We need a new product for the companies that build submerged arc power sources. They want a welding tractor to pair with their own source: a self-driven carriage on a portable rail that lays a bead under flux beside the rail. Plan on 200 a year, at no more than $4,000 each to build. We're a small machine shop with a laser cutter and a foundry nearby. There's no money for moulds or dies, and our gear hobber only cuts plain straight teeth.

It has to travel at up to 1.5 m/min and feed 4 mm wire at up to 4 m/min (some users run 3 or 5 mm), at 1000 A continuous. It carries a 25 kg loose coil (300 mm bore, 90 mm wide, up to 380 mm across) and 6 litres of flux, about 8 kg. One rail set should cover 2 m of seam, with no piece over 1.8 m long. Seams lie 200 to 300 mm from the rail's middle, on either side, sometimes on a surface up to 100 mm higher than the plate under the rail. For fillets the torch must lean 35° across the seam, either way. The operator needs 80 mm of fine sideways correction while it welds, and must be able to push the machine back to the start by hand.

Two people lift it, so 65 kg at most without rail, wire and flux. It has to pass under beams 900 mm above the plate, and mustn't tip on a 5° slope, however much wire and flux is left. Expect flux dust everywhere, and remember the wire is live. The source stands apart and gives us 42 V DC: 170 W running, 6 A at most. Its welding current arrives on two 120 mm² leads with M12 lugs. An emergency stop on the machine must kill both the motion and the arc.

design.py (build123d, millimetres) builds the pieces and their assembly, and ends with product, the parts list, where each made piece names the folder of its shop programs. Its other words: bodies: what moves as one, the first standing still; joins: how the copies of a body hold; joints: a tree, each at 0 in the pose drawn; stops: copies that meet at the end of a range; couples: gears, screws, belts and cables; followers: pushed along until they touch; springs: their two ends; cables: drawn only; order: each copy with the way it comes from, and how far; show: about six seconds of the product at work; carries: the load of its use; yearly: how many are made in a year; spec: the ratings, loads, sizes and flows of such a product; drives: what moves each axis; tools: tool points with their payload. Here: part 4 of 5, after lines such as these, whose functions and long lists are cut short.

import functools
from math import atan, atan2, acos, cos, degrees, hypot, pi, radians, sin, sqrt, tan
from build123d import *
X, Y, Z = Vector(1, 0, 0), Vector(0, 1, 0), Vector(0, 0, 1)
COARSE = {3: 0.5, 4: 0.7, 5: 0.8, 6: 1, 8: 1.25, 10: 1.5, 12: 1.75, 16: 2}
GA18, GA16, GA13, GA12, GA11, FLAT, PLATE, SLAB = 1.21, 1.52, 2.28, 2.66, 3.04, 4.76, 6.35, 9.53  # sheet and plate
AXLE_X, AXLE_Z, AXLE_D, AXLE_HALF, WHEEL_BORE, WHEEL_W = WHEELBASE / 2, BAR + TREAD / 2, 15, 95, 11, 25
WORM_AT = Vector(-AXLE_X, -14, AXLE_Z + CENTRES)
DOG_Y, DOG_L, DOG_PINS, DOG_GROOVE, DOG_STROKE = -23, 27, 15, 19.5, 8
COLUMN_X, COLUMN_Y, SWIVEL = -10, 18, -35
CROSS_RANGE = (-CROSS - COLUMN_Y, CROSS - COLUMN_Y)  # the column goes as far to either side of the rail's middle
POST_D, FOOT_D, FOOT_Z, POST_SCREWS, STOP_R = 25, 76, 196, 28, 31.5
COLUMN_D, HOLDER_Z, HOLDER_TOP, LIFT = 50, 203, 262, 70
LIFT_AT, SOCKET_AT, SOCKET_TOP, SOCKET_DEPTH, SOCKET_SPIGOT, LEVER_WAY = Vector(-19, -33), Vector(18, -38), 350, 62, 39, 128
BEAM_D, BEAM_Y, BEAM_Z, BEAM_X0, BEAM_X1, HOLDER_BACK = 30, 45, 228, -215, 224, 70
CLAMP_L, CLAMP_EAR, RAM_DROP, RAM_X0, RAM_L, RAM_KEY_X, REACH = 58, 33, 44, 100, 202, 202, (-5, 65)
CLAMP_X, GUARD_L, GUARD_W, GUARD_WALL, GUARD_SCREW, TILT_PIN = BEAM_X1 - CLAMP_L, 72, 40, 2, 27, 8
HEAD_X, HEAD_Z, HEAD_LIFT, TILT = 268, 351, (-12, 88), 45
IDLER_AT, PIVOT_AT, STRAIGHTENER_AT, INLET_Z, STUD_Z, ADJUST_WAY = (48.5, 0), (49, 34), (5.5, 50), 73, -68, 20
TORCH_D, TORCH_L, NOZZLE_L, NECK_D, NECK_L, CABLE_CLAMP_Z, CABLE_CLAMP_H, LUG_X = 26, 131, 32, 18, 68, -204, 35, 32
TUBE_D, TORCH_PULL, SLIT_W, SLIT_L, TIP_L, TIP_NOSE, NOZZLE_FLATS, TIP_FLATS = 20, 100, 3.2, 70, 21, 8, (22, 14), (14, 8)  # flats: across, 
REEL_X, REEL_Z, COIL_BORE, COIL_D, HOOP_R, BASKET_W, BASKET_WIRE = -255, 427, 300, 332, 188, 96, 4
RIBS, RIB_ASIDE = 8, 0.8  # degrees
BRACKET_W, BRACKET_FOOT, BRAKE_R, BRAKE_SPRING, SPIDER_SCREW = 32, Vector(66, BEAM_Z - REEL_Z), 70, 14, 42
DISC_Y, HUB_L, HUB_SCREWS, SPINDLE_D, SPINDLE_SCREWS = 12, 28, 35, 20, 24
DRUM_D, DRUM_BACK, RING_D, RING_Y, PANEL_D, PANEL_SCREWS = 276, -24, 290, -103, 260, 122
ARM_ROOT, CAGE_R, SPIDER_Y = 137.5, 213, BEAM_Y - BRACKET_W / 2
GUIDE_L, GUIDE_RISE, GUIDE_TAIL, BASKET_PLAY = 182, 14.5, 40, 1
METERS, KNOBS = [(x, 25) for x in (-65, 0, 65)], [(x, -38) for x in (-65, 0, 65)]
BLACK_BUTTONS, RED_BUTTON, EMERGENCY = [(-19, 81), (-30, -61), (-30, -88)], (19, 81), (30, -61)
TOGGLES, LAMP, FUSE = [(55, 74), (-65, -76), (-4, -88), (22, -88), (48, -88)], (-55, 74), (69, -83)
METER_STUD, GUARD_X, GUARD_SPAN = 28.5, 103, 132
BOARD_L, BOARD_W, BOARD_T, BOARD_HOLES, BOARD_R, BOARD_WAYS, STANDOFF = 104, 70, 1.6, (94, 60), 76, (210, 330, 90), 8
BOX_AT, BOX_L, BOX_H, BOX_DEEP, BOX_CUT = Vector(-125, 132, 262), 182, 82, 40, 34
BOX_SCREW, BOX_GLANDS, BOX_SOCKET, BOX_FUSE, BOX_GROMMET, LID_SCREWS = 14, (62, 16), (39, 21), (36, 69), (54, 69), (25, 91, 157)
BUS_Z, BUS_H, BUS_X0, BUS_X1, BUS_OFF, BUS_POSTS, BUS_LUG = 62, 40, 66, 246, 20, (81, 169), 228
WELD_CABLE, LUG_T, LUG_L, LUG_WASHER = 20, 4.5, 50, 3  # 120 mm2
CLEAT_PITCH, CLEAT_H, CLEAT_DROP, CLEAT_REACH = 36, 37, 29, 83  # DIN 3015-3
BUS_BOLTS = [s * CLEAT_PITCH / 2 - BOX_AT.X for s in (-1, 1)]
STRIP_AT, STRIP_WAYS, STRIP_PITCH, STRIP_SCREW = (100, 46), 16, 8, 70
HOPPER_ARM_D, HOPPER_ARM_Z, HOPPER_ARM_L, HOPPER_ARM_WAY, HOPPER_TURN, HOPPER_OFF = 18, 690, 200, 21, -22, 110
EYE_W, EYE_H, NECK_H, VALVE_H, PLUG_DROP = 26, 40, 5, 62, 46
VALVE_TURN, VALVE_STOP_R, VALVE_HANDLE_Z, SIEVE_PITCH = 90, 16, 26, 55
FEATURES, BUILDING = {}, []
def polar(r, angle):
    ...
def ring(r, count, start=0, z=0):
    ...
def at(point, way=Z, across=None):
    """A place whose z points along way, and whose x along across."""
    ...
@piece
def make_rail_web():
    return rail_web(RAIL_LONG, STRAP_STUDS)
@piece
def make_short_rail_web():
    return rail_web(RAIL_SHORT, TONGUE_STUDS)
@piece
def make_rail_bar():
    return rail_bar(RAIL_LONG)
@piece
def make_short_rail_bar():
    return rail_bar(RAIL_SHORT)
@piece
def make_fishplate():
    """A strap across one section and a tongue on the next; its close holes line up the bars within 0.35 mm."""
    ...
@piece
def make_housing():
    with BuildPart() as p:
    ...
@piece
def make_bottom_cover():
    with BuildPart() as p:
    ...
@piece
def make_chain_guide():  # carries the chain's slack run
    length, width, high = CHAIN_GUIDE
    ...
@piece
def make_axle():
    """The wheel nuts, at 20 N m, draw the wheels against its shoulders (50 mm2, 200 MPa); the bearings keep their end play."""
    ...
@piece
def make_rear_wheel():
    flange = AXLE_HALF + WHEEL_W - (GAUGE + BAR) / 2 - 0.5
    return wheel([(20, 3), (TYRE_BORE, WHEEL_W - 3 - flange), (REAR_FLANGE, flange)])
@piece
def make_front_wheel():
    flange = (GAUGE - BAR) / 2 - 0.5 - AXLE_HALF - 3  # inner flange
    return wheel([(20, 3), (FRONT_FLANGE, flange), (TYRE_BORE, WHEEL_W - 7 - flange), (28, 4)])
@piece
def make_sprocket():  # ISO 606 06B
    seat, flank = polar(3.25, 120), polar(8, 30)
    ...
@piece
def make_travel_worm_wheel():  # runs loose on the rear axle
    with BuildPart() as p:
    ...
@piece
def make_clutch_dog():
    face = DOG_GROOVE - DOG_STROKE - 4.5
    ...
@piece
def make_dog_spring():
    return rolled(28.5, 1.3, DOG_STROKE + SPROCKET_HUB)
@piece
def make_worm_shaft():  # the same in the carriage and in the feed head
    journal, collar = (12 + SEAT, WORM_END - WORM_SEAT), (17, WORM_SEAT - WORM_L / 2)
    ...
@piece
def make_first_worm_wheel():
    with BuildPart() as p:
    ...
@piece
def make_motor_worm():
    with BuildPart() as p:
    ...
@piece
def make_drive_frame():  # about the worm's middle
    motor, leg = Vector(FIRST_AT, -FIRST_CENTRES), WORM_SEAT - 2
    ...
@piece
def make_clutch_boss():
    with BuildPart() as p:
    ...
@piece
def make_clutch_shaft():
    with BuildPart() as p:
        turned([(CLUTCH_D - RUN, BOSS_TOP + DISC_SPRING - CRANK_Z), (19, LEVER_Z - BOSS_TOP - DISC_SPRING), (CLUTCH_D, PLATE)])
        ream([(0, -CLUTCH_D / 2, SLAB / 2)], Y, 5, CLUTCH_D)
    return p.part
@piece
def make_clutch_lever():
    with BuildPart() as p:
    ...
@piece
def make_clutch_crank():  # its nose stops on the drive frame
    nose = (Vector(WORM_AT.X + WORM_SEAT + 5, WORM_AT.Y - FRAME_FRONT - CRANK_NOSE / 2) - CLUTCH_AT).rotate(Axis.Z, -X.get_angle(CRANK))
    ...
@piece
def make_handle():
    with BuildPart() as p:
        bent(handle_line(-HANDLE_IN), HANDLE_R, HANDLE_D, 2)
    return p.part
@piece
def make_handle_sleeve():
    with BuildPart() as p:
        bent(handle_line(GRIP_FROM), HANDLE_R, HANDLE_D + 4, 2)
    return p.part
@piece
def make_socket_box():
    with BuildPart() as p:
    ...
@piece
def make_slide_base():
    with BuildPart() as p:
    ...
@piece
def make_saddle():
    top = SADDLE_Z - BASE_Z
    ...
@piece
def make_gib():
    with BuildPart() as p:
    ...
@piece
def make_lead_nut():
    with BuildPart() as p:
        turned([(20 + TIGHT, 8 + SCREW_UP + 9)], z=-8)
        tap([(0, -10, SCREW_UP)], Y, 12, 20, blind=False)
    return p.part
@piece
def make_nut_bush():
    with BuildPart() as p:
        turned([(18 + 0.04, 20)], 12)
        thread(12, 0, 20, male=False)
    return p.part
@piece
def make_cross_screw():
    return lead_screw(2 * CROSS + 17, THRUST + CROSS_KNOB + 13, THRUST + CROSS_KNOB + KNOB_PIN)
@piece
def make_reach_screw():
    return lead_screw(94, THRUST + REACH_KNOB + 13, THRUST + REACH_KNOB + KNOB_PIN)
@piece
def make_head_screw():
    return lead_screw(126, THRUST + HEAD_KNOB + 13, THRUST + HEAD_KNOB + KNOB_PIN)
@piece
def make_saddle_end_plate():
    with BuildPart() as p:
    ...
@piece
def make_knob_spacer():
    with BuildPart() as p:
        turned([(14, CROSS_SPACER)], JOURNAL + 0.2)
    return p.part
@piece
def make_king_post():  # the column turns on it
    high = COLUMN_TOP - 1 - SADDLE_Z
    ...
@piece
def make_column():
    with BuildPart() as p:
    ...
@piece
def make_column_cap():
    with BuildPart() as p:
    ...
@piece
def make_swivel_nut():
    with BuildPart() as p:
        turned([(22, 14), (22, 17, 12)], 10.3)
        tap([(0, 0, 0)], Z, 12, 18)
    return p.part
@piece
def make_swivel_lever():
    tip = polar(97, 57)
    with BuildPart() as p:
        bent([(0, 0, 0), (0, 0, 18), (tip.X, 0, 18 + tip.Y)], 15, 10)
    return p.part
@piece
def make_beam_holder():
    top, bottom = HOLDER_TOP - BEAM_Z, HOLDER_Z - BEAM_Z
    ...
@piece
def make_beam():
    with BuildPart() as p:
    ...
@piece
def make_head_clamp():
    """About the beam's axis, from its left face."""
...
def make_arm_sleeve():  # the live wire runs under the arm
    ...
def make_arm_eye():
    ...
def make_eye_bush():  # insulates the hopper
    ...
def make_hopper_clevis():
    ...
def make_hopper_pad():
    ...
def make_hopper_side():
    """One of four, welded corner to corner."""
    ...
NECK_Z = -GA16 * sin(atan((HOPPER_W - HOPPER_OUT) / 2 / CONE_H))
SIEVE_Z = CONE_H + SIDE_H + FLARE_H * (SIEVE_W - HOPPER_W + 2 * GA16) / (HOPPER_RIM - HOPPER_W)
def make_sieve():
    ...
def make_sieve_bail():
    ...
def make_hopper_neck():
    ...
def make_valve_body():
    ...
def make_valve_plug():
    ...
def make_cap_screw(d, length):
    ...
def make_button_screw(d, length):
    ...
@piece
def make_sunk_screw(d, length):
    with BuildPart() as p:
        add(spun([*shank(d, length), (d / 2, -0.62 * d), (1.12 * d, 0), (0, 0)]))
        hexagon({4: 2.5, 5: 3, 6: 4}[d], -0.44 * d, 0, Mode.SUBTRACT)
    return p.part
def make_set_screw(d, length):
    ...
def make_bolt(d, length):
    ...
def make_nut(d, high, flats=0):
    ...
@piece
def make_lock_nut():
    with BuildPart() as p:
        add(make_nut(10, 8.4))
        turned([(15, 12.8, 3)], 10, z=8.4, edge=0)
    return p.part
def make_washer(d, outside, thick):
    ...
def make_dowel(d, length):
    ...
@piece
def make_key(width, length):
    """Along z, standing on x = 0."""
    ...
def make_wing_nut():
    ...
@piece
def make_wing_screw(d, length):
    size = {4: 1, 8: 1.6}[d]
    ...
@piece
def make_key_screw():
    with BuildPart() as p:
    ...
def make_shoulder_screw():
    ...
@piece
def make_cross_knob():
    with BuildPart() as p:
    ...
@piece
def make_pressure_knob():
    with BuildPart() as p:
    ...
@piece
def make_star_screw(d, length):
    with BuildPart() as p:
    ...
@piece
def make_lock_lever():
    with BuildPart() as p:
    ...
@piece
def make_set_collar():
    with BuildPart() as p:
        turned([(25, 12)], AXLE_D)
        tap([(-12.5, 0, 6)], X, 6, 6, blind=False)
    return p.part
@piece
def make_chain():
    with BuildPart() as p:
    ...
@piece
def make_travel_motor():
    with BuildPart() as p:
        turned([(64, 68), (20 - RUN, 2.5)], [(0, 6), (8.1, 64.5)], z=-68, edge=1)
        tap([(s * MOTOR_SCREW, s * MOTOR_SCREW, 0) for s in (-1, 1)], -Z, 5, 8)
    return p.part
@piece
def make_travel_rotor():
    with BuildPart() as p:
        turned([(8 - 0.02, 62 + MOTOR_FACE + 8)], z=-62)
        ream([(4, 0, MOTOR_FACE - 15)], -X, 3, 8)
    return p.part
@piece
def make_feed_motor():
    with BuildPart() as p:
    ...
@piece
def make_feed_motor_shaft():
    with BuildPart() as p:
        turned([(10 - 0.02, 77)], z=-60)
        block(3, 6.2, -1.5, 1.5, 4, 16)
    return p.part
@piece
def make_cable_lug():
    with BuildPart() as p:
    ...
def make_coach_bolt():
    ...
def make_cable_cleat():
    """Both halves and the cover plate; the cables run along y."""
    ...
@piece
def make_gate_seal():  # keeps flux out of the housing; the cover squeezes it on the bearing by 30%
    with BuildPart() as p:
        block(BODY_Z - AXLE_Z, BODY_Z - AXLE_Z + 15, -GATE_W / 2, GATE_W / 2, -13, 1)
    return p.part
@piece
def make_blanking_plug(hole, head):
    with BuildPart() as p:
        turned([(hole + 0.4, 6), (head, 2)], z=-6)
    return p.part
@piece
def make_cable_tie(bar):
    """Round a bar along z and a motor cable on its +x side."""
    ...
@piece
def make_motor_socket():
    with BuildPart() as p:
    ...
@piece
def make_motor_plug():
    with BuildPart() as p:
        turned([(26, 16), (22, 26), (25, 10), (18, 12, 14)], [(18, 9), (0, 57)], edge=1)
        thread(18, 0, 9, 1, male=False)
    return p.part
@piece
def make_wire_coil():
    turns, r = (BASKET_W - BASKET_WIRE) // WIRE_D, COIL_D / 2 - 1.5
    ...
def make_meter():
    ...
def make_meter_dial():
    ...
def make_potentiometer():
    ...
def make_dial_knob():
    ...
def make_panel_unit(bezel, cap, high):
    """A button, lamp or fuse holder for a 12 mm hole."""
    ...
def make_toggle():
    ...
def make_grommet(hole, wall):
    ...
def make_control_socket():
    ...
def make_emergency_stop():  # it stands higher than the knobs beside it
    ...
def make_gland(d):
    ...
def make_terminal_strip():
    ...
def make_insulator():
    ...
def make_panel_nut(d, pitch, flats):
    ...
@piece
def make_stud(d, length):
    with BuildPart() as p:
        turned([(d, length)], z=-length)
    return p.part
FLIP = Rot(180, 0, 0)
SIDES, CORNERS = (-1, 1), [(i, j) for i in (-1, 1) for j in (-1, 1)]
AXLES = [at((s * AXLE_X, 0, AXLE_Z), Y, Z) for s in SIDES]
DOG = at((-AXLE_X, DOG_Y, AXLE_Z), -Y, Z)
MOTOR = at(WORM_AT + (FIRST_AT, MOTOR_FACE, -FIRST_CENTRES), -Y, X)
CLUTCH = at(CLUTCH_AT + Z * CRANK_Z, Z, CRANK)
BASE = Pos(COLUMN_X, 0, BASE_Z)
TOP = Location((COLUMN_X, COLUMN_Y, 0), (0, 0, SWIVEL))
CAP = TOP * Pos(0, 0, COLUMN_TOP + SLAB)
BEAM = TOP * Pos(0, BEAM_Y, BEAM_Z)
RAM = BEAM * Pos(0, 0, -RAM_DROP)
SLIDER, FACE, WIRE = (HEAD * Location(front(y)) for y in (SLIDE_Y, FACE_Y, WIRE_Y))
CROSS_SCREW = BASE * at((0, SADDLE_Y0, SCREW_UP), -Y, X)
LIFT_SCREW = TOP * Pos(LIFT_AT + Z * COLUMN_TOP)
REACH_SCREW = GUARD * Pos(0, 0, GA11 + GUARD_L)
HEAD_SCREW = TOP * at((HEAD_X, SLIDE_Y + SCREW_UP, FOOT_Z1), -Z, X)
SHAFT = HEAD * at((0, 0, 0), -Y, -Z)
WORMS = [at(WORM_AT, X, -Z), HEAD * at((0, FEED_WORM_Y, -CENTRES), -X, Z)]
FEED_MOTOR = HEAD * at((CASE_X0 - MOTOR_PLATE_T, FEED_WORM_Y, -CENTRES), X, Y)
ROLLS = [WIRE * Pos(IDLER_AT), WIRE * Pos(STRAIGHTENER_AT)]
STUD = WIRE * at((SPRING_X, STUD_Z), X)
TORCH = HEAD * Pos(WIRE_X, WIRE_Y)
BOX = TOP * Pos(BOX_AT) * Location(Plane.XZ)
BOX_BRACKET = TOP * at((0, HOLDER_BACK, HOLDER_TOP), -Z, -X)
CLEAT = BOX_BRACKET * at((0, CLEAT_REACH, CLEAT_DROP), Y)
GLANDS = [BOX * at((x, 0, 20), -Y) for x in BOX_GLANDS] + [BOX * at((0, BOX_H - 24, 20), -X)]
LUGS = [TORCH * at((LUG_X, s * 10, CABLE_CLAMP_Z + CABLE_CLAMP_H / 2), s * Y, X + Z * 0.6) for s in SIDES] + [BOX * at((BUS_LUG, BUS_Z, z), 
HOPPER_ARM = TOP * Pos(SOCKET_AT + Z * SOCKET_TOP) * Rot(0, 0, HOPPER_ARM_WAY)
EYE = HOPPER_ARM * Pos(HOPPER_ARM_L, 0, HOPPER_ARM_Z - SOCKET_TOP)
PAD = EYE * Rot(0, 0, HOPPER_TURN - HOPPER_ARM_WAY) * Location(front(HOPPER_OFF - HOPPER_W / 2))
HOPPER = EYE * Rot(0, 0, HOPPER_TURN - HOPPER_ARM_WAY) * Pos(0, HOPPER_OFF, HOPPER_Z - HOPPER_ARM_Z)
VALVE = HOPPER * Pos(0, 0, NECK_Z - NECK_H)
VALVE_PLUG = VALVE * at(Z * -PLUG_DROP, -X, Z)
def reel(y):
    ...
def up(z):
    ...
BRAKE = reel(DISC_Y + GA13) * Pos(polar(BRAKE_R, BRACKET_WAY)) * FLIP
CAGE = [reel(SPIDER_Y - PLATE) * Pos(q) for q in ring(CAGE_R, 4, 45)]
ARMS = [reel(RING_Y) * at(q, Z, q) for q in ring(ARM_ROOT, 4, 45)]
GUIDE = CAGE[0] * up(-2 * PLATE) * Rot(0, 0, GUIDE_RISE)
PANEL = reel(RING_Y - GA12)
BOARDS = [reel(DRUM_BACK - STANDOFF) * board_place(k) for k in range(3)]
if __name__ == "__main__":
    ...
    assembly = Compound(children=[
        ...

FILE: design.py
        BRAKE * up(BEAM_Y + BRACKET_W / 2 - DISC_Y - GA13) * make_nut(12, 6),  # Brake nut-1
        reel(SPIDER_Y) * make_rear_spider(),  # Rear spider-1
        reel(SPIDER_Y - PLATE) * Pos(polar(SPIDER_SCREW, BRACKET_WAY)) * make_button_screw(6, 16),  # Spider screw-1
        *[place * make_cage_rod() for place in CAGE],  # Cage rod
        *[place * up(0.5) * make_cage_roller() for place in CAGE],  # Cage roller
        *[place * FLIP * make_cap_screw(5, 20) for place in (GUIDE, *[c * up(-PLATE) for c in CAGE[1:]])],  # Cage screw
        GUIDE * Pos(polar(-GUIDE_TAIL, 45 - GUIDE_RISE)) * FLIP * make_cap_screw(5, 12),  # Guide arm screw-1
        GUIDE * Pos(GUIDE_L, 0) * FLIP * make_nut(6, 3),  # Guide roller nut-1
        *[place * make_reel_arm() for place in ARMS],  # Reel arm
        *[place * Pos(HOOP_R - ARM_ROOT, 0) * FLIP * make_reel_arm_pad() for place in ARMS],  # Reel arm pad
        *[place * up(FLAT) * make_button_screw(5, 10) for place in ARMS],  # Reel arm screw
        *[place * Pos(CAGE_R - ARM_ROOT, 0, FLAT) * Rot(0, 0, 60) * make_wing_nut() for place in ARMS],  # Wing nut
        GUIDE * make_guide_arm(),  # Guide arm-1
        GUIDE * Pos(GUIDE_L, 0, PLATE + 0.1) * make_guide_roller(),  # Guide roller-1
        GUIDE * Pos(GUIDE_L, 0, PLATE + 20) * make_shoulder_screw(),  # Guide roller screw-1
        reel(DRUM_BACK) * make_drum_back(),  # Drum back-1
        reel(DRUM_BACK - GA13) * make_drum_shell(),  # Drum shell-1
        reel(RING_Y) * make_drum_ring(),  # Drum ring-1
        *[reel(DRUM_BACK - GA13) * Pos(q) * make_button_screw(5, 8) for q in ring(SPINDLE_SCREWS, 4, 45)],  # Drum screw
        *[reel(DRUM_BACK) * place * make_washer(3, 4.2, STANDOFF) for place in BOARD_POSTS],  # Standoff
        BOARDS[0] * make_drive_board(),  # Drive board-1
        BOARDS[1] * make_travel_board(),  # Travel board-1

        BOARDS[2] * make_sequence_board(),  # Sequence board-1
        *[reel(DRUM_BACK - STANDOFF - BOARD_T) * place * make_button_screw(3, 6) for place in BOARD_POSTS],  # Board screw
        PANEL * make_panel(),  # Panel-1
        *[PANEL * Pos(q) * make_button_screw(4, 8) for q in ring(PANEL_SCREWS, 4)],  # Panel screw
        *[PANEL * Pos(s * GUARD_X, 0) * make_panel_guard() for s in SIDES],  # Panel guard
        *[PANEL * Pos(i * GUARD_X, j * GUARD_SPAN / 2, -GA12) * FLIP * make_button_screw(3, 8) for i, j in CORNERS],  # Panel guard screw
        *[PANEL * Pos(q) * make_meter() for q in METERS],  # Meter
        *[PANEL * Pos(*q, 3) * make_meter_dial() for q in METERS],  # Meter dial
        *[PANEL * Pos(x, y + s * METER_STUD, -GA12) * FLIP * make_nut(3, 2.4) for x, y in METERS for s in SIDES],  # Meter nut
        *[PANEL * Pos(*q, -GA12) * make_potentiometer() for q in KNOBS],  # Potentiometer
        *[PANEL * Pos(q) * make_panel_nut(10, 0.75, 13) for q in KNOBS],  # Potentiometer nut
        *[PANEL * Pos(*q, 0.6) * make_dial_knob() for q in KNOBS],  # Dial knob
        *[PANEL * Pos(q) * make_panel_unit(17, 12, 10) for q in BLACK_BUTTONS],  # Black button
        PANEL * Pos(RED_BUTTON) * make_panel_unit(16, 12, 10),  # Red button-1
        PANEL * Pos(EMERGENCY) * make_emergency_stop(),  # Emergency stop-1
        PANEL * Pos(*EMERGENCY, -GA12) * FLIP * make_panel_nut(16, 1, 19),  # Emergency stop nut-1
        PANEL * Pos(LAMP) * make_panel_unit(20, 15, 9),  # Pilot lamp-1
        PANEL * Pos(FUSE) * make_panel_unit(18, 14, 14),  # Fuse holder-1
        *[PANEL * Pos(*q, -GA12) * FLIP * make_panel_nut(12, 0.75, 15) for q in (*BLACK_BUTTONS, RED_BUTTON, LAMP, FUSE)],  # Unit nut
        *[PANEL * Pos(q) * make_toggle() for q in TOGGLES],  # Toggle switch
        *[PANEL * Pos(q) * make_panel_nut(6, 0.75, 13) for q in TOGGLES],  # Toggle nut
        BOX_BRACKET * make_box_bracket(),  # Box bracket-1
        CLEAT * make_cable_cleat(),  # Cable cleat-1
        CLEAT * up(CLEAT_H + 3) * make_bolt(8, 50),  # Cleat bolt-1
        *[TOP * at((s * BOX_SCREW, HOLDER_BACK + FLAT, BEAM_Z - 17), Y) * make_cap_screw(6, 16) for s in SIDES],  # Box bracket screw
        BOX * make_junction_box(),  # Junction box-1
        *[BOX * at((s * BOX_SCREW - BOX_AT.X, GA16, 20), Y) * make_bolt(5, 8) for s in SIDES],  # Box screw
        BOX * up(BOX_DEEP + GA16) * Rot(0, 180, 0) * make_junction_lid(),  # Junction lid-1
        *[BOX * at((x, BOX_H + GA16, BOX_DEEP - 8), Y) * make_button_screw(2.9, 6.5) for x in LID_SCREWS],  # Lid screw
        BOX * Pos(*STRIP_AT, GA16) * make_terminal_strip(),  # Terminal strip-1
        *[BOX * Pos(STRIP_AT) * Pos(s * STRIP_SCREW, 0) * FLIP * make_button_screw(3, 8) for s in SIDES],  # Strip screw
        BOX * Pos(BOX_SOCKET) * FLIP * make_control_socket(),  # Control socket-1
        BOX * Pos(*BOX_SOCKET, GA16) * make_panel_nut(22, 1, 27),  # Box unit nut-1
        BOX * Pos(BOX_FUSE) * FLIP * make_panel_unit(18, 14, 14),  # Sense fuse holder-1
        BOX * Pos(*BOX_FUSE, GA16) * make_panel_nut(12, 0.75, 15),  # Unit nut-7
        *[place * make_gland(12) for place in GLANDS[:2]],  # Motor gland
        *[place * up(-GA16) * FLIP * make_panel_nut(12, 1.5, 15) for place in GLANDS[:2]],  # Motor gland nut
        GLANDS[2] * make_gland(16),  # Control gland-1
        GLANDS[2] * up(-GA16) * FLIP * make_panel_nut(16, 1.5, 19),  # Control gland nut-1
        BOX * Pos(BOX_GROMMET) * make_grommet(6, GA16),  # Grommet-1
        *[BOX * Pos(x, BUS_Z, -BUS_OFF) * make_insulator() for x in BUS_POSTS],  # Insulator
        *[BOX * Pos(x, BUS_Z, GA16) * make_button_screw(6, 8) for x in BUS_POSTS],  # Insulator screw
        BOX * Pos(0, BUS_Z, -BUS_OFF - SLAB) * make_bus_bar(),  # Bus bar-1
        *[BOX * Pos(x, BUS_Z, -BUS_OFF - SLAB) * FLIP * make_button_screw(6, 16) for x in BUS_POSTS],  # Bus bar screw
        *[BOX * Pos(x, BUS_Z, -BUS_OFF) * make_coach_bolt() for x in BUS_BOLTS],  # Supply bolt
        LUGS[2] * up(LUG_T) * make_bolt(12, 40),  # Terminal bolt-1
        HOPPER_ARM * up(HOLDER_TOP - SOCKET_TOP) * make_arm_socket(),  # Arm socket-1
        HOPPER_ARM * at((HOPPER_ARM_D / 2 + 6, 0, -20), X) * make_set_screw(6, 6),  # Arm set screw-1
        HOPPER_ARM * make_hopper_arm(),  # Hopper arm-1
        HOPPER_ARM * make_arm_sleeve(),  # Arm sleeve-1
        HOPPER_ARM * at((0, 0.5 - HOPPER_ARM_D / 2, -3.5), Y) * make_dowel(5, 22),  # Swing stop pin-1
        EYE * make_arm_eye(),  # Arm eye-1
        *[EYE * at(Z * s * EYE_H / 2, s * Z) * make_eye_bush() for s in SIDES],  # Eye bush
        EYE * up(EYE_H / 2 + 3 + GA11) * make_bolt(8, 60),  # Hopper bolt-1
        EYE * FLIP * up(EYE_H / 2 + 3 + GA11) * make_nut(8, 6.8),  # Hopper nut-1
        PAD * up(GA11) * make_hopper_clevis(),  # Hopper clevis-1
        PAD * make_hopper_pad(),  # Hopper pad-1
        *[HOPPER * Rot(0, 0, 90 * k) * make_hopper_side() for k in range(4)],  # Hopper side
        HOPPER * up(SIEVE_Z) * make_sieve(),  # Sieve-1
        HOPPER * up(SIEVE_Z + GA18) * make_sieve_bail(),  # Sieve bail-1
        HOPPER * up(NECK_Z) * make_hopper_neck(),  # Hopper neck-1
        VALVE * make_valve_body(),  # Valve body-1
        VALVE_PLUG * Pos(VALVE_STOP_R, 0, 13) * make_dowel(4, 8),  # Valve stop pin-1
        VALVE_PLUG * make_valve_plug(),  # Valve plug-1
        VALVE_PLUG * at((12, 0, VALVE_HANDLE_Z), -X) * make_dowel(5, 45),  # Valve handle-1
        VALVE_PLUG * up(-13.1) * make_washer(20.2, 24.5, 0.6),  # Valve wave washer-1
        VALVE_PLUG * up(-14.6) * make_washer(5.3, 24, 1.5),  # Valve washer-1
        VALVE_PLUG * up(-14.6) * FLIP * make_button_screw(5, 8),  # Valve screw-1
    ])


# ---------------------------------------------------------------- product

IRON, A356, AL6061, AL5052 = "cast iron", "aluminium A356", "aluminium 6061-T6", "aluminium 5052-H32"
S235, S355, DC01, C45, FREE_STEEL = "mild steel S235", "structural steel S355", "steel DC01", "steel C45", "free-cutting steel 11SMnPb30"
CASE_STEEL, TOOL_STEEL, SPRING, STAINLESS = "case-hardening steel 16MnCr5", "tool steel O1", "spring steel", "stainless steel 304"
BRONZE, BRASS, COPPER, LAMINATE, ACETAL = "phosphor bronze", "brass C360", "copper", "phenolic laminate", "acetal (POM)"
OCHRE, YELLOW, RED, BLACK, RAIL_GREY = "#a58a52 paint", "#b3933f paint", "#d2261a paint", "black paint", "#c4b9a4 paint"
STEEL, ZINC, BLACKED, PLASTIC = "steel", "zinc steel", "blackened steel", "black plastic"
TRAVEL_MOTOR = "permanent magnet DC motor 42 V 1 A, 30 W, 3000 rpm, with thermal cut-out"
FEED_GEARMOTOR = "DC gear motor 42 V 2.6 A, 85 W, 3000 rpm, with thermal cut-out and planetary gearbox 5:1"
PANEL_METER = "round moving-coil panel meter 65 mm"
COIL_GRAMS, RAIL_GRAMS = 9500, 14900


def made(material, finish):
    return {"material": material, "finish": finish}


def bought(name, finish=None, grams=None, material=None, model=None, **more):
    facts = {"bought": name, "finish": finish, "grams": grams, "material": material, "threads": model and threads_of(*model), **more}
    return {key: value for key, value in facts.items() if value}


def threads_of(*model):
    return FEATURES.get(model, {}).get("threads", [])


def copies(names):
    """'Pin*3, Nut-2, Arm' gives Pin-1, Pin-2, Pin-3, Nut-2 and Arm-1."""
    out = []
    for name in names.split(", "):
        stem, _, count = name.partition("*")
        out += [name] if name[-1].isdigit() and not count else [f"{stem}-{k + 1}" for k in range(int(count or 1))]
    return out


def joined(how, *pairs):
    """Pairs 'a / b': copy by copy, or several copies to each of the others."""
    out = []
    for pair in pairs:
        left, right = (copies(side) for side in pair.split(" / "))
        out += [[name, right[k * len(right) // len(left)], how] for k, name in enumerate(left)]
    return out


def spot(place, *point):
    return [round(v, 3) for v in (place * Pos(*point)).position] if point else [round(v, 3) for v in place.position]


def heading(place, way=Z):
    return (place * Pos(Vector(way).normalized())).position - place.position


def joint(name, kind, on, moves, place, way=Z, **more):
    return {"name": name, "type": kind, "on": on, "moves": moves, "at": spot(place), "axis": list(heading(place, way)), **more}


def put(names, way=None, travel=60, **more):
    step = {"put": [names] if names[0] == "@" else copies(names), **more}
    return step if way is None else {**step, "from": list(way), "travel": travel}


def each(names, ways, travel=40):
    return [put(name, way, travel) for name, way in zip(copies(names), ways)]


def bearing(name, k, way, travel=60):
    return put(f"{name} bearing inner-{k}, {name} bearing outer-{k}", way, travel)


def group(name, *steps):
    return {"group": name, "steps": list(steps)}


def run(body, place, *points):
    """Points of a cable, each x, y, z and its direction."""
    return [(body, place, point[:3], point[3:]) for point in points]


def cable(d, *points, finish="black rubber"):
    return {"d": d, "finish": finish, "through": [[body, spot(place, *point), list(heading(place, way))] for body, place, point, way in points]}


OUT, BACK = heading(TOP, X), heading(TOP, Y)  # along the beam toward the head, and away from the operator
PER_DEGREE = COARSE[12] / 360

PIECES = {
    "Rail web": made(S235, RAIL_GREY),
    "Rail bar": made(S235, RAIL_GREY),
    "Short rail web": made(S235, RAIL_GREY),
    "Short rail bar": made(S235, RAIL_GREY),
    "Fishplate": made(S235, ZINC),
    "Rail stud": bought("STUD M6x12"),
    "Rail nut": bought("ISO4032 M6"),
    "Housing": made(IRON, OCHRE),
    "Bottom cover": made(DC01, OCHRE),
    "Cover screw": bought("ISO7380 M5x10"),
    "Earth screw": bought("ISO4017 M6x10"),
    "Oil plug": bought("blanking plug 18 mm", OCHRE, 3, "rubber NBR"),
    "Side plug": bought("blanking plug 5 mm", "black rubber", 0.3, "rubber NBR"),
    "Axle": made(C45, STEEL),
    "Axle bearing inner": bought("BEARING 6202"),
    "Axle bearing outer": bought("BEARING 6202"),
    "Gate seal": bought("EPDM foam strip 16 x 15, 14 long", "black rubber", 0.5, "foam"),
    "Rear wheel": made(C45, ZINC),
    "Front wheel": made(C45, ZINC),
    "Tyre": bought("polyurethane ring 80x72x14.5, 90 Shore A", "black rubber", 17),
    "Wheel key": bought("parallel key DIN 6885 A 4x4x16", STEEL, 2),
    "Wheel washer": bought("ISO7089 M10"),
    "Wheel nut": bought("ISO7040 M10"),
    "Axle key": bought("parallel key DIN 6885 A 5x5x56", STEEL, 11),
    "Sprocket": made(C45, BLACKED),
    "Sprocket screw": bought("ISO4026 M5x5"),
    "Chain": bought("roller chain 06B-1, 68 links", BLACKED, 265),
    "Chain guide": made(LAMINATE, PLASTIC),
    "Travel worm wheel": bought("throated worm wheel, module 2, 25 teeth, for a 24 mm worm, bore 15, six holes 5.2", "bronze", 240, BRONZE),
    "Worm wheel shim": bought("shim washer DIN 988 15x21x1", STEEL, 1),
    "Set collar": bought("set collar DIN 705 A 15", BLACKED, 28, model=("set_collar",)),
    "Set collar screw": bought("ISO4026 M6x6"),
    "Clutch dog": made(C45, BLACKED),
    "Dog pin": bought("ISO2338 5x14"),
    "Dog spring": made(SPRING, BLACKED),
    "Drive frame": made(AL6061, "aluminium"),
    "Frame screw": bought("ISO10642 M5x20"),
    "Worm shaft": made(CASE_STEEL, STEEL),
    "Worm bearing inner": bought("BEARING 6201"),
    "Worm bearing outer": bought("BEARING 6201"),
    "Worm nut": bought("ISO4035 M10x1"),
    "First worm wheel": bought("throated worm wheel, module 1.25, 20 teeth, for a 17 mm worm, bore 10, pin hub", "bronze", 46, BRONZE),
    "Worm pin": bought("ISO2338 3x16"),
    "Travel motor": bought(TRAVEL_MOTOR, BLACK, 1050, model=("travel_motor",)),
    "Travel rotor": bought(TRAVEL_MOTOR, STEEL, 37),
    "Motor worm": made(CASE_STEEL, STEEL),
    "Motor worm pin": bought("ISO2338 3x12"),
    "Travel motor screw": bought("ISO4762 M5x12"),
    "Clutch boss": made(FREE_STEEL, BLACKED),
    "Boss screw": bought("ISO4762 M4x12"),
    "Clutch disc spring": bought("disc spring washer DIN 2093 B 28, free height 1.8, 1100 N as fitted", BLACKED, 3.6, SPRING),
    "Clutch shaft": made(S355, "chrome"),
    "Clutch lever": made(S235, "chrome"),
    "Clutch crank": made(S235, BLACKED),
    "Crank pin": bought("ISO2338 5x24"),
    "Shift pin": bought("ISO2338 8x18"),
    "Handle": made(S355, OCHRE),
    "Handle sleeve": bought("rubber hose 16 x 2", "black rubber", 65, "rubber EPDM"),
    "Handle tie": bought("cable tie 4.8 mm", PLASTIC, 1, "PA6"),
    "Handle screw": bought("ISO4026 M5x5"),
    "Deck grommet": bought("grommet 7x10x6", "black rubber", 0.7, "rubber CR"),
    "Socket box": made(AL6061, OCHRE),
    "Socket box screw": bought("ISO4762 M4x30"),
    "Motor socket": bought("round socket M16, 2 poles and earth, 250 V 10 A", BLACKED, 25, model=("motor_socket",)),
    "Motor plug": bought("keyed round plug, 2 poles and earth, 250 V 10 A", BLACKED, 70, model=("motor_plug",)),
    "Slide base": made(IRON, OCHRE),
    "Base screw": bought("ISO4762 M6x20"),
    "Lead nut": made(BRONZE, "bronze"),
    "Saddle": made(IRON, OCHRE),
    "Gib": made(BRASS, "brass"),
    "Saddle gib screw": bought("ISO4026 M5x25"),
    "Saddle gib nut": bought("ISO4035 M5"),
    "Cross screw": made(C45, STEEL),
    "Thrust washer": bought("ISO7089 M8"),
    "Saddle end plate": made(S235, OCHRE),
    "End plate screw": bought("ISO7380 M6x16"),
    "Knob spacer": made(FREE_STEEL, BLACKED),
    "Cross knob": bought("star knob 44 mm, bore 8", PLASTIC, 35, "PA6-GF30"),
    "Knob pin": bought("ISO2338 3x16"),
    "King post": made(C45, OCHRE),
    "Post screw": bought("ISO10642 M6x20"),
    "Swivel stop pin": bought("hardened dowel pin ISO 8734 6x12", STEEL, 2.6),
    "Column": made(IRON, OCHRE),
    "Column cap": made(S235, OCHRE),
    "Cap screw": bought("ISO10642 M5x20"),
    "Swivel thrust bearing": bought("needle thrust bearing AXK 1226 with two washers", STEEL, 9),
    "Swivel nut": made(S235, "chrome"),
    "Swivel lever": made(S235, "chrome"),
    "Lift washer": bought("ISO7089 M12"),
    "Lift screw": bought("ISO4017 M12x140"),
    "Lift jam nut": bought("ISO4035 M12"),
    "Beam holder": made(IRON, OCHRE),
    "Nut bush": made(BRONZE, "bronze"),
    "Key screw": bought("dog point set screw ISO 4028 M8x12 with locking patch", BLACKED, 3, model=("key_screw",)),
    "Lock lever": bought("adjustable clamping lever M8x20, brass tip", ZINC, 70, model=("lock_lever",)),
    "Beam": made(C45, OCHRE),
    "Beam tie": bought("cable tie 4.8 mm, long", PLASTIC, 1.2, "PA6"),
    "Beam pin": bought("ISO2338 8x45"),
    "Tilt stop pin": bought("hardened dowel pin ISO 8734 6x18", STEEL, 4),
    "Head clamp": made(AL6061, OCHRE),
    "Tilt pinch screw": bought("ISO4762 M8x35"),
    "Guard flange": made(S235, BLACK),
    "Ram guard": made(S235, BLACK),
    "Guard end": made(S235, BLACK),
    "Guard screw": bought("ISO4762 M4x12"),
    "Reach screw": made(C45, STEEL),
    "Reach knob": made(AL6061, "aluminium"),
    "Ram": made(C45, STEEL),
    "Ram key": made(C45, BLACKED),
    "Ram key screw": bought("ISO4762 M4x16"),
    "Ram lock screw": bought("wing screw M8x20, brass tip", BLACKED, 25, model=("wing_screw", 8, 20)),
    "Slide foot": made(AL6061, OCHRE),
    "Foot pin": bought("ISO2338 6x40"),
    "Head slideway": made(IRON, OCHRE),
    "Slideway screw": bought("ISO4762 M8x50"),
    "Head screw": made(C45, STEEL),
    "Head handwheel": made(AL6061, OCHRE),
    "Head slider": made(AL6061, "aluminium"),
    "Slider gib screw": bought("ISO4026 M5x20"),
    "Slider gib nut": bought("ISO4035 M5"),
    "Gear case": made(A356, "aluminium"),
    "Case screw": bought("ISO4762 M6x20"),
    "Gear cover": made(AL6061, "aluminium"),
    "Feed shaft": made(C45, STEEL),
    "Feed bearing inner": bought("BEARING 6004"),
    "Feed bearing outer": bought("BEARING 6004"),
    "Feed worm wheel": bought("throated worm wheel, module 2, 25 teeth, for a 24 mm worm, bore 20, keyway 6", "bronze", 240, BRONZE),
    "Feed wheel key": bought("parallel key DIN 6885 A 6x6x14", STEEL, 4),
    "Spacer ring": made(FREE_STEEL, BLACKED),
    "Shaft seal": bought("radial shaft seal DIN 3760 20x35x7", "black rubber", 9, "rubber NBR"),
    "Sealing cap": bought("sealing cap 32x7", "black rubber", 9, "rubber NBR"),
    "Motor coupling": made(C45, BLACKED),
    "Motor plate": made(AL6061, "aluminium"),
    "Motor plate screw": bought("ISO10642 M5x20"),
    "Feed motor": bought(FEED_GEARMOTOR, "#2b2b2e paint", 2900, model=("feed_motor",)),
    "Feed motor shaft": bought(FEED_GEARMOTOR, STEEL, 48),
    "Feed motor screw": bought("ISO4762 M6x16"),
    "Nose sleeve": made(LAMINATE, PLASTIC),
    "Nose ring": made(LAMINATE, PLASTIC),
    "Nose screw": bought("ISO10642 M4x12"),
    "Stop peg": made(LAMINATE, PLASTIC),
    "Roll hub": made(LAMINATE, PLASTIC),
    "Roll key": bought("parallel key DIN 6885 A 5x5x16", STEEL, 3),
    "Roll drive pin": bought("ISO2338 4x18"),
    "Feed roll": made(TOOL_STEEL, BLACKED),
    "Roll cap": made(LAMINATE, PLASTIC),
    "Roll washer": bought("ISO7089 M10"),
    "Roll nut": bought("ISO7040 M10"),
    "Torch plate": made(AL6061, RED),
    "Torch pinch screw": bought("ISO4762 M6x30"),
    "Guide block": made(AL6061, RED),
    "Guide block screw": bought("ISO10642 M5x25"),
    "Inlet post": made(C45, RED),
    "Guide tube": made(C45, BLACKED),
    "Pivot post": made(C45, BLACKED),
    "Pivot washer": bought("large washer ISO 7093 5.3x15x1.2", ZINC, 1.5),
    "Pivot screw": bought("ISO4762 M5x10"),
    "Pressure arm": made(AL6061, RED),
    "Idler pin": bought("ISO2338 10x32"),
    "Idler roll": made(TOOL_STEEL, BLACKED),
    "Roll bearing inner": bought("BEARING 6200"),
    "Roll bearing outer": bought("BEARING 6200"),
    "Roll spacer": made(FREE_STEEL, BLACKED),
    "Pressure stud": bought("ROD M8x95"),
    "Pressure spring": made(SPRING, BLACKED),
    "Spring washer": bought("mudguard washer 8.4x20x1.5", ZINC, 3),
    "Pressure knob": bought("star knob 50 mm, M8 nut", PLASTIC, 50, "PA6-GF30", model=("pressure_knob",)),
    "Straightener arm": made(AL6061, RED),
    "Roll pin": made(C45, BLACKED),
    "Straightener knob": bought("star knob screw 50 mm, M8x40", PLASTIC, 60, model=("star_screw", 50, 40)),
    "Torch clamp": made(AL6061, RED),
    "Torch clamp screw": bought("ISO4762 M6x45"),
    "Torch knob": bought("star knob screw 40 mm, M8x30", PLASTIC, 45, model=("star_screw", 40, 30)),
    "Torch set screw": bought("ISO4026 M5x8", BLACKED),
    "Torch body": made(COPPER, "#1e1a18 paint"),
    "Contact tube": made(COPPER, "copper"),
    "Contact nozzle": made(BRASS, "brass"),
    "Contact tip": made(COPPER, "copper"),
    "Cable clamp": made(COPPER, "#3a2c26 paint"),
    "Cable lug": bought("crimp cable lug 120 mm2, M12", "copper", 75, COPPER),
    "Lug bolt": bought("ISO4017 M12x50"),
    "Lug washer": bought("conical washer DIN 6796 for M12, pressed flat", ZINC, 12),
    "Lug nut": bought("ISO4032 M12"),
    "Flux collar": made(STAINLESS, STAINLESS),
    "Collar bush": made(LAMINATE, PLASTIC),
    "Collar screw": bought("ISO4026 M5x5"),
    "Flux spout": made(STAINLESS, STAINLESS),
    "Flux cone": made(FREE_STEEL, BLACKED),
    "Cone wing screw": bought("wing screw M4x10", BLACKED, 6, model=("wing_screw", 4, 10)),
    "Reel bracket": made(A356, OCHRE),
    "Reel spindle": made(C45, BLACKED),
    "Spindle nut": bought("ISO4035 M20x1.5"),
    "Spindle set screw": bought("ISO4026 M6x16"),
    "Reel bearing inner": bought("BEARING 6004"),
    "Reel bearing outer": bought("BEARING 6004"),
    "Reel spacer": made(FREE_STEEL, BLACKED),
    "Reel hub": made(LAMINATE, PLASTIC),
    "Reel disc": made(DC01, BLACK),
    "Reel core": made(DC01, BLACK),
    "Hub screw": bought("ISO7380 M5x16"),
    "Hub nut": bought("ISO4032 M5"),
    "Basket rib": made(S235, "copper"),
    "Basket hoop": made(S235, "copper"),
    "Wire coil": bought("coil of copper-coated welding wire 4 mm, bore 300", "copper", COIL_GRAMS, prop=True),
    "Brake pad": made(LAMINATE, PLASTIC),
    "Brake spring": made(SPRING, BLACKED),
    "Brake screw": bought("ISO4026 M12x16"),
    "Brake nut": bought("ISO4035 M12"),
    "Rear spider": made(S355, BLACK),
    "Spider screw": bought("ISO7380 M6x16"),
    "Cage rod": made(FREE_STEEL, ZINC),
    "Cage roller": made(ACETAL, "white plastic"),
    "Cage screw": bought("ISO4762 M5x20"),
    "Guide arm screw": bought("ISO4762 M5x12"),
    "Guide roller nut": bought("ISO4035 M6"),
    "Reel arm": made(S235, BLACK),
    "Reel arm pad": made(LAMINATE, PLASTIC),
    "Reel arm screw": bought("ISO7380 M5x10", BLACKED),
    "Wing nut": bought("DIN315 M6"),
    "Guide arm": made(S355, BLACK),
    "Guide roller": made(ACETAL, PLASTIC),
    "Guide roller screw": bought("shoulder screw ISO 7379 8x20, M6", BLACKED, 15, model=("shoulder_screw",)),
    "Drum back": made(DC01, BLACK),
    "Drum shell": made(DC01, BLACK),
    "Drum ring": made(S235, BLACK),
    "Drum screw": bought("ISO7380 M5x8"),
    "Standoff": bought("STANDOFF M3x8"),
    "Drive board": made("FR4", "green plastic"),
    "Travel board": made("FR4", "green plastic"),
    "Sequence board": made("FR4", "green plastic"),
    "Board screw": bought("ISO7045 M3x6"),
    "Panel": made(AL5052, "#e9eaee paint"),
    "Panel screw": bought("ISO7045 M4x8"),
    "Panel guard": made(S235, "chrome"),
    "Panel guard screw": bought("ISO7045 M3x8"),
    "Meter": bought(PANEL_METER, PLASTIC, 90, model=("meter",)),
    "Meter dial": bought(PANEL_METER, "#ddd6cc paint", 5),
    "Meter nut": bought("ISO4032 M3"),
    "Potentiometer": bought("potentiometer 24 mm, 5k linear, M10 bush", ZINC, 25, model=("potentiometer",)),
    "Potentiometer nut": bought("panel nut M10x0.75", ZINC, 1, model=("panel_nut", 10, 0.75, 13)),
    "Dial knob": bought("skirted push-on knob 38 mm, bore 6", PLASTIC, 14, "ABS"),
    "Black button": bought("black push button 12 mm, changeover, 250 V 6 A", PLASTIC, 10, model=("panel_unit", 17, 12, 10)),
    "Red button": bought("push button 12 mm, changeover, 250 V 6 A", "#d8262c plastic", 10, model=("panel_unit", 16, 12, 10)),
    "Emergency stop": bought("emergency stop button 16 mm, latching, two poles, normally closed, 250 V 6 A", "#d8262c plastic", 20, model=("emergency_stop",)),
    "Emergency stop nut": bought("panel nut M16x1", ZINC, 3, model=("panel_nut", 16, 1, 19)),
    "Pilot lamp": bought("pilot lamp 12 mm, 42 V 0.4 W", "#1d3a3c plastic", 10, model=("panel_unit", 20, 15, 9)),

    "Fuse holder": bought("fuse holder 12 mm with fuse 5x20, 250 V 6.3 A", PLASTIC, 10, model=("panel_unit", 18, 14, 14)),
    "Unit nut": bought("panel nut M12x0.75", ZINC, 2, model=("panel_nut", 12, 0.75, 15)),
    "Toggle switch": bought("toggle switch, M6 bush, 250 V 6 A", ZINC, 5, model=("toggle",)),
    "Toggle nut": bought("dress nut M6x0.75", ZINC, 2, model=("panel_nut", 6, 0.75, 13)),
    "Box bracket": made(S235, OCHRE),
    "Box bracket screw": bought("ISO4762 M6x16"),
    "Cable cleat": bought("twin clamp DIN 3015-3 for two 20 mm cables, with cover plate", PLASTIC, 85, "PP"),
    "Cleat bolt": bought("ISO4017 M8x50"),
    "Junction box": made(DC01, YELLOW),
    "Box screw": bought("ISO4017 M5x8"),
    "Junction lid": made(DC01, YELLOW),
    "Lid screw": bought("TAPPING 2.9x6.5"),
    "Terminal strip": bought("terminal strip, 16 ways, two rows, pitch 8, 300 V 10 A", PLASTIC, 75, model=("terminal_strip",)),
    "Strip screw": bought("ISO7045 M3x8"),
    "Control socket": bought("keyed round supply socket, 14 poles, 250 V 10 A", ZINC, 45, model=("control_socket",)),
    "Sense fuse holder": bought("fuse holder 12 mm with fuse 5x20, 250 V 0.5 A", PLASTIC, 10, model=("panel_unit", 18, 14, 14)),
    "Box unit nut": bought("panel nut M22x1", ZINC, 5, model=("panel_nut", 22, 1, 27)),
    "Motor gland": bought("GLAND M12", PLASTIC),
    "Motor gland nut": bought("gland lock nut M12x1.5", ZINC, 2, model=("panel_nut", 12, 1.5, 15)),
    "Control gland": bought("GLAND M16", PLASTIC),
    "Control gland nut": bought("gland lock nut M16x1.5", ZINC, 3, model=("panel_nut", 16, 1.5, 19)),
    "Grommet": bought("grommet 3x6x1.5", "black rubber", 0.2, "rubber CR"),
    "Insulator": bought("stand-off insulator 20x20, M6", "#7a2a1c plastic", 18, model=("insulator",)),
    "Insulator screw": bought("ISO7380 M6x8"),
    "Bus bar": made(COPPER, BLACK),
    "Bus bar screw": bought("ISO7380 M6x16"),
    "Supply bolt": bought("cup square bolt DIN 603 M12x35", ZINC, 55, model=("coach_bolt",)),
    "Terminal bolt": bought("ISO4017 M12x40"),
    "Arm socket": made(C45, OCHRE),
    "Arm set screw": bought("ISO4026 M6x6"),
    "Hopper arm": made(S355, OCHRE),
    "Arm sleeve": bought("insulating rubber hose 18 x 2", "black rubber", 62, "rubber EPDM"),
    "Swing stop pin": bought("hardened dowel pin ISO 8734 5x22", STEEL, 3.4),
    "Arm eye": made(S235, OCHRE),
    "Eye bush": made(LAMINATE, PLASTIC),
    "Hopper bolt": bought("ISO4017 M8x60"),
    "Hopper nut": bought("ISO4032 M8"),
    "Hopper clevis": made(STAINLESS, STAINLESS),
    "Hopper pad": made(STAINLESS, STAINLESS),
    "Hopper side": made(STAINLESS, STAINLESS),
    "Sieve": made(STAINLESS, STAINLESS),
    "Sieve bail": made(STAINLESS, STAINLESS),
    "Hopper neck": made(STAINLESS, STAINLESS),
    "Valve body": made(AL6061, "aluminium"),
    "Valve stop pin": bought("ISO2338 4x8"),
    "Valve plug": made(STAINLESS, STAINLESS),
    "Valve handle": bought("ISO2338 5x45"),
    "Valve wave washer": bought("wave spring washer 20x24.5", STEEL, 1, SPRING),
    "Valve washer": bought("mudguard washer 5.3x24x1.5", ZINC, 5),
    "Valve screw": bought("ISO7380 M5x8"),
}
for title, facts in PIECES.items():
    if "bought" not in facts:
        folder = title.lower().replace(" ", "_")
        facts.update(folder=folder, threads=threads_of(folder))

BODIES = {
    "rail": "Rail web, Rail bar*2, Short rail web*2, Short rail bar*4, Fishplate*2, Rail stud*10, Rail nut*10",
    "carriage": "Housing, Bottom cover, Cover screw*6, Earth screw, Oil plug, Side plug*2, Handle tie, Axle bearing outer*4, Gate seal*4, Chain, Chain guide, Drive frame, Frame screw*2, "
        "Worm bearing outer-1, Worm bearing outer-2, Travel motor, Travel motor screw*2, Clutch boss, Boss screw*2, Clutch disc spring, Handle, Handle sleeve, "
        "Handle screw*2, Deck grommet, Socket box, Socket box screw*2, Motor socket, Motor plug, Slide base, Base screw*4, Lead nut-1",
    "rear axle": "Axle-1, Axle bearing inner-1, Axle bearing inner-2, Rear wheel*2, Tyre-1, Tyre-2, Wheel key-1, Wheel key-2, Wheel washer-1, Wheel washer-2, Wheel nut-1, Wheel nut-2, "
        "Axle key-1, Sprocket-1, Sprocket screw-1, Worm wheel shim, Set collar, Set collar screw, Dog spring",
    "front axle": "Axle-2, Axle bearing inner-3, Axle bearing inner-4, Front wheel*2, Tyre-3, Tyre-4, Wheel key-3, Wheel key-4, Wheel washer-3, Wheel washer-4, Wheel nut-3, Wheel nut-4, "
        "Axle key-2, Sprocket-2, Sprocket screw-2",
    "drive wheel": "Travel worm wheel",
    "dog": "Clutch dog, Dog pin*3",
    "travel worm": "Worm shaft-1, Worm bearing inner-1, Worm bearing inner-2, Worm nut-1, First worm wheel, Worm pin-1",
    "feed worm": "Worm shaft-2, Worm bearing inner-3, Worm bearing inner-4, Worm nut-2, Worm pin-2, Motor coupling",
    "head": "Worm bearing outer-3, Worm bearing outer-4, Lead nut-2, Gib-2, Head slider, Slider gib screw*3, Slider gib nut*3, Gear case, Case screw*4, Gear cover, "
        "Feed bearing outer*2, Shaft seal, Sealing cap, Motor plate, Motor plate screw*3, Feed motor, Feed motor screw*4, Nose sleeve, Nose ring, Nose screw*3, "
        "Stop peg",
    "travel rotor": "Travel rotor, Motor worm, Motor worm pin",
    "clutch": "Clutch shaft, Clutch lever, Clutch crank, Crank pin, Shift pin",
    "saddle": "Saddle, Gib-1, Saddle gib screw*3, Saddle gib nut*3, Thrust washer-1, Saddle end plate, End plate screw*2, King post, Post screw*4, Swivel stop pin",
    "cross screw": "Cross screw, Knob spacer, Cross knob, Knob pin-1",
    "clamp": "Thrust washer-2, Ram key, Ram key screw*2, Ram lock screw, Head clamp, Tilt pinch screw*2, Guard flange, Ram guard, Guard end, Guard screw*2",
    "ram": "Thrust washer-3, Nut bush-2, Ram, Slide foot, Foot pin, Head slideway, Slideway screw*2",
    "reach screw": "Knob pin-2, Reach screw, Reach knob",
    "head screw": "Knob pin-3, Head screw, Head handwheel",
    "column": "Column, Column cap, Cap screw*2, Swivel thrust bearing, Lift washer",
    "swivel clamp": "Swivel nut, Swivel lever",
    "lift screw": "Lift screw, Lift jam nut*2",
    "beam": "Beam holder, Nut bush-1, Key screw-1, Lock lever, Beam, Beam tie, Beam pin*2, Tilt stop pin, Spacer ring-2, Cable lug-3, Cable lug-4, "
        "Lug washer-2, Lug washer-3, Lug washer-4, Lug nut-2, Lug nut-3, Lug nut-4, Cable cleat, Cleat bolt, "
        "Reel bracket, Reel spindle, Spindle nut, Spindle set screw, Reel bearing inner*2, Reel spacer, Brake pad, Brake spring, Brake screw, Brake nut, "
        "Rear spider, Spider screw, Cage rod*4, Cage roller*4, Cage screw*4, Guide arm screw, Guide roller nut, Reel arm*4, Reel arm pad*4, Reel arm screw*4, "
        "Wing nut*4, Guide arm, Guide roller screw, Drum back, Drum shell, Drum ring, Drum screw*4, Standoff*12, Drive board, Travel board, Sequence board, Board screw*12, "
        "Panel, Panel screw*4, Panel guard*2, Panel guard screw*4, Meter*3, Meter dial*3, Meter nut*6, Potentiometer*3, Potentiometer nut*3, Dial knob*3, "
        "Black button*3, Red button, Pilot lamp, Fuse holder, Unit nut*7, Toggle switch*5, Toggle nut*5, Box bracket, Box bracket screw*2, Junction box, "
        "Box screw*2, Junction lid, Lid screw*3, Terminal strip, Strip screw*2, Control socket, Box unit nut, Sense fuse holder, Emergency stop, Emergency stop nut, Motor gland*2, "
        "Motor gland nut*2, Control gland, Control gland nut, Grommet, Insulator*2, Insulator screw*2, Bus bar, Bus bar screw*2, Supply bolt*2, "
        "Terminal bolt, Arm socket, Arm set screw",
    "feed roll": "Feed shaft, Feed bearing inner*2, Feed worm wheel, Feed wheel key, Spacer ring-1, Roll hub, Roll key, Roll drive pin*3, Feed roll, Roll cap, "
        "Roll washer, Roll nut",
    "feed motor shaft": "Feed motor shaft",
    "torch": "Torch plate, Torch pinch screw, Guide block, Guide block screw*2, Inlet post, Guide tube*2, Pivot post, Pivot washer, Pivot screw, Pressure stud, "
        "Pressure spring, Torch clamp, Torch clamp screw*2, Torch knob, Torch set screw, Torch body, Cable clamp, Cable lug-1, Cable lug-2, "
        "Lug bolt, Lug washer-1, Lug nut-1",
    "nozzle": "Contact tube, Contact nozzle, Contact tip, Collar bush, Flux collar, Collar screw, Flux spout, Flux cone, Cone wing screw*2",
    "pressure arm": "Pressure arm, Idler pin, Roll bearing inner-1, Roll spacer-1, Roll spacer-2",
    "idler": "Idler roll-1, Roll bearing outer-1",
    "straightener roll": "Idler roll-2, Roll bearing outer-2",
    "straightener": "Roll bearing inner-2, Roll spacer-3, Straightener arm, Roll pin",
    "pressure knob": "Spring washer, Pressure knob",
    "straightener screw": "Straightener knob",
    "reel": "Reel bearing outer*2, Reel hub, Reel disc, Reel core, Hub screw*4, Hub nut*4, Basket rib*16, Basket hoop*2, Wire coil",
    "guide roller": "Guide roller",
    "hopper": "Hopper arm, Arm sleeve, Swing stop pin, Arm eye, Eye bush*2, Hopper bolt, Hopper nut, Hopper clevis, Hopper pad, Hopper side*4, Sieve, Sieve bail, Hopper neck, Valve body, "
        "Valve stop pin, Valve wave washer",
    "flux valve": "Valve plug, Valve handle, Valve washer, Valve screw",
}

LONG_STUDS = "Rail stud-3, Rail stud-4, Rail stud-5, Rail stud-8, Rail stud-9, Rail stud-10"
BASKET_RIBS = [", ".join(f"Basket rib-{half * RIBS + k + 1}" for k in range(RIBS)) for half in (0, 1)]

JOINS = [
    *joined("weld", "Rail bar*2 / Rail web", "Short rail bar*4 / Short rail web*2", "Clutch lever / Clutch shaft", "Swivel lever / Swivel nut",  # MAG; the rail is stitched, 20 in 150, not welded all along
            "Guard flange, Guard end / Ram guard", "Reel core / Reel disc", "Drum back, Drum ring / Drum shell", "Arm eye / Hopper arm",
            "Basket rib*16 / Basket hoop*2",  # resistance welds at the crossings
            "Hopper side*4 / Hopper side-2, Hopper side-3, Hopper side-4, Hopper side-1", "Hopper side*4 / Hopper neck",  # TIG
            "Hopper pad / Hopper side-1", "Hopper clevis / Hopper pad", "Flux spout / Flux collar", "Sieve bail / Sieve"),
    *joined("press", "Rail stud-1, Rail stud-2, Rail stud-6, Rail stud-7 / Short rail web*2", f"{LONG_STUDS} / Rail web",
            "Oil plug, Side plug*2 / Housing", "Dog pin*3 / Clutch dog", "Worm pin*2 / First worm wheel, Motor coupling", "Motor worm pin / Motor worm",
            "Crank pin, Shift pin / Clutch crank", "Lead nut*2 / Slide base, Head slider", "Knob pin*3 / Cross knob, Reach knob, Head handwheel",
            "Swivel stop pin / King post", "Nut bush*2 / Beam holder, Ram", "Beam pin*2 / Beam holder, Reel bracket", "Tilt stop pin / Beam", "Foot pin / Slide foot",
            "Shaft seal, Sealing cap / Gear case", "Inlet post, Pivot post / Torch plate", "Guide tube*2 / Inlet post, Guide block",
            "Idler pin / Pressure arm", "Roll pin / Straightener arm", "Roll bearing outer*2 / Idler roll*2", "Standoff*12 / Drum back", "Dial knob*3 / Potentiometer*3",
            "Swing stop pin / Hopper arm", "Valve handle / Valve plug", "Valve stop pin / Valve body", "Handle sleeve / Handle", "Arm sleeve / Hopper arm",
            "Worm bearing inner*4 / Worm shaft*2", "Feed bearing inner*2 / Feed shaft", "Reel bearing outer*2 / Reel hub",
            "Worm bearing outer*4 / Drive frame, Gear case"),
    *joined("glue", "Stop peg / Gear case", "Arm socket / Beam holder", "Reel arm pad*4 / Reel arm*4", "Gate seal*4, Chain guide / Bottom cover",
            "Tyre*4 / Rear wheel*2, Front wheel*2"),  # epoxy; contact adhesive for the foam, polyurethane adhesive for the tyres
    *joined("clamp", "Cable clamp / Torch body"),
    *joined("tie", "Handle tie / Handle sleeve", "Beam tie / Beam"),
    *joined("rests", "Hopper side*4 / Sieve", "Basket rib-3, Basket rib-11 / Reel core"),  # the basket rolls from rib to rib as the reel turns
    *joined("linked", "Wire coil / Basket rib-3", "Wire coil / Basket rib-11"),
]

PAST_HOPPER = {"reach screw": REACH[1] / PER_DEGREE}  # for the head's tilt and the top of its lift; the hopper stays put

# Whatever coil and hopper hold, the tractor stands with the beam along the rail, and at any swivel with the column over the rail's middle.
# With the beam across the rail, the cross slide is set there: at its end, with full reach, a full hopper and no coil, the tractor tips toward its head.
JOINTS = [
    joint("travel", "slide", "rail", "carriage", up(AXLE_Z), X, range=[-640, 1760], lifts_off=True),  # the rail has open ends; further sections are laid ahead
    joint("rear axle", "hinge", "carriage", "rear axle", AXLES[0]),
    joint("front axle", "hinge", "carriage", "front axle", AXLES[1]),
    joint("drive wheel", "hinge", "carriage", "drive wheel", AXLES[0] * up(WORM_AT.Y)),
    joint("travel worm", "hinge", "carriage", "travel worm", WORMS[0]),
    joint("travel rotor", "hinge", "carriage", "travel rotor", MOTOR),
    joint("clutch", "hinge", "carriage", "clutch", CLUTCH, range=[0, 9.5], holds_by=copies("Clutch disc spring, Clutch shaft")),  # 1.8 N m against the dog spring's 0.55
    joint("dog", "slide", "rear axle", "dog", DOG, range=[0, DOG_STROKE]),
    joint("cross slide", "slide", "carriage", "saddle", BASE, Y, range=list(CROSS_RANGE)),
    joint("cross screw", "hinge", "saddle", "cross screw", CROSS_SCREW, -Z, range=[v / PER_DEGREE for v in CROSS_RANGE]),
    joint("swivel clamp", "screw", "saddle", "swivel clamp", CAP, pitch=COARSE[12], range=[0, 30]),
    joint("swivel", "hinge", "saddle", "column", TOP * up(FOOT_Z), range=[-90 - SWIVEL, 90 - SWIVEL], holds_by=copies("Column, King post"),  # the nut presses with 9 kN: 30 N m
          after={"swivel clamp": 30, "lift screw": 40 / PER_DEGREE}),
    joint("beam lift", "slide", "column", "beam", TOP * up(BEAM_Z), range=[0, LIFT]),  # the lock lever is slackened first
    joint("lift screw", "hinge", "column", "lift screw", LIFT_SCREW, -Z, range=[0, LIFT / PER_DEGREE]),
    joint("head tilt", "hinge", "beam", "clamp", BEAM * Pos(CLAMP_X + CLAMP_L / 2, 0), X, range=[-TILT, TILT], holds_by=copies("Head clamp, Beam"),  # its pinch screws are slackened first
          after={"lift screw": LIFT / PER_DEGREE, **PAST_HOPPER}),
    joint("head reach", "slide", "clamp", "ram", RAM * Pos(RAM_KEY_X, 0), X, range=list(REACH)),  # the lock screw is slackened first
    joint("reach screw", "hinge", "clamp", "reach screw", REACH_SCREW, range=[v / PER_DEGREE for v in REACH]),
    joint("head lift", "slide", "ram", "head", SLIDER, Y, range=list(HEAD_LIFT), after=PAST_HOPPER),
    joint("head screw", "hinge", "ram", "head screw", HEAD_SCREW, range=[v / PER_DEGREE for v in HEAD_LIFT], after=PAST_HOPPER),
    joint("torch tilt", "hinge", "head", "torch", FACE, range=[-TILT, TILT], holds_by=copies("Torch plate, Nose sleeve"),  # its pinch screw is slackened first
          after={"lift screw": LIFT / PER_DEGREE, **PAST_HOPPER}),
    joint("torch pull", "slide", "torch", "nozzle", TORCH * up(CABLE_CLAMP_Z), -Z, range=[0, TORCH_PULL], comes_out=True,  # the lug bolt is slackened first
          holds_by=copies("Torch body, Contact tube"), after={"lift screw": LIFT / PER_DEGREE, "head screw": (TORCH_PULL - LIFT) / PER_DEGREE}),
    joint("wire feed", "hinge", "head", "feed roll", SHAFT),
    joint("feed worm", "hinge", "head", "feed worm", WORMS[1]),
    joint("feed motor shaft", "hinge", "head", "feed motor shaft", FEED_MOTOR, -Z),
    joint("pressure arm", "hinge", "torch", "pressure arm", WIRE * Pos(PIVOT_AT), range=[-2.5, 3], holds_by="load"),
    joint("pressure knob", "screw", "torch", "pressure knob", STUD, pitch=COARSE[8], range=[-720, 1800]),
    joint("idler", "hinge", "pressure arm", "idler", ROLLS[0]),
    joint("straightener", "hinge", "torch", "straightener", WIRE * Pos(PIVOT_AT), -Z, range=[0, 5.7]),
    joint("straightener screw", "screw", "straightener", "straightener screw", WIRE * adjuster_place(15), -Z, pitch=COARSE[8], range=[0, 1200], after={"straightener": 5.7}),
    joint("straightener roll", "hinge", "straightener", "straightener roll", ROLLS[1]),
    joint("reel", "hinge", "beam", "reel", reel(0), holds_by=copies("Brake pad, Reel disc")),
    joint("guide roller", "hinge", "beam", "guide roller", GUIDE * Pos(GUIDE_L, 0, PLATE + 10)),
    joint("hopper swing", "hinge", "beam", "hopper", HOPPER_ARM, range=list(SWING), lifts_off=True, holds_by=copies("Arm set screw, Hopper arm")),  # the screw is slackened first
    joint("flux valve", "hinge", "hopper", "flux valve", VALVE_PLUG, range=[0, VALVE_TURN], holds_by=copies("Valve wave washer, Valve washer")),
]
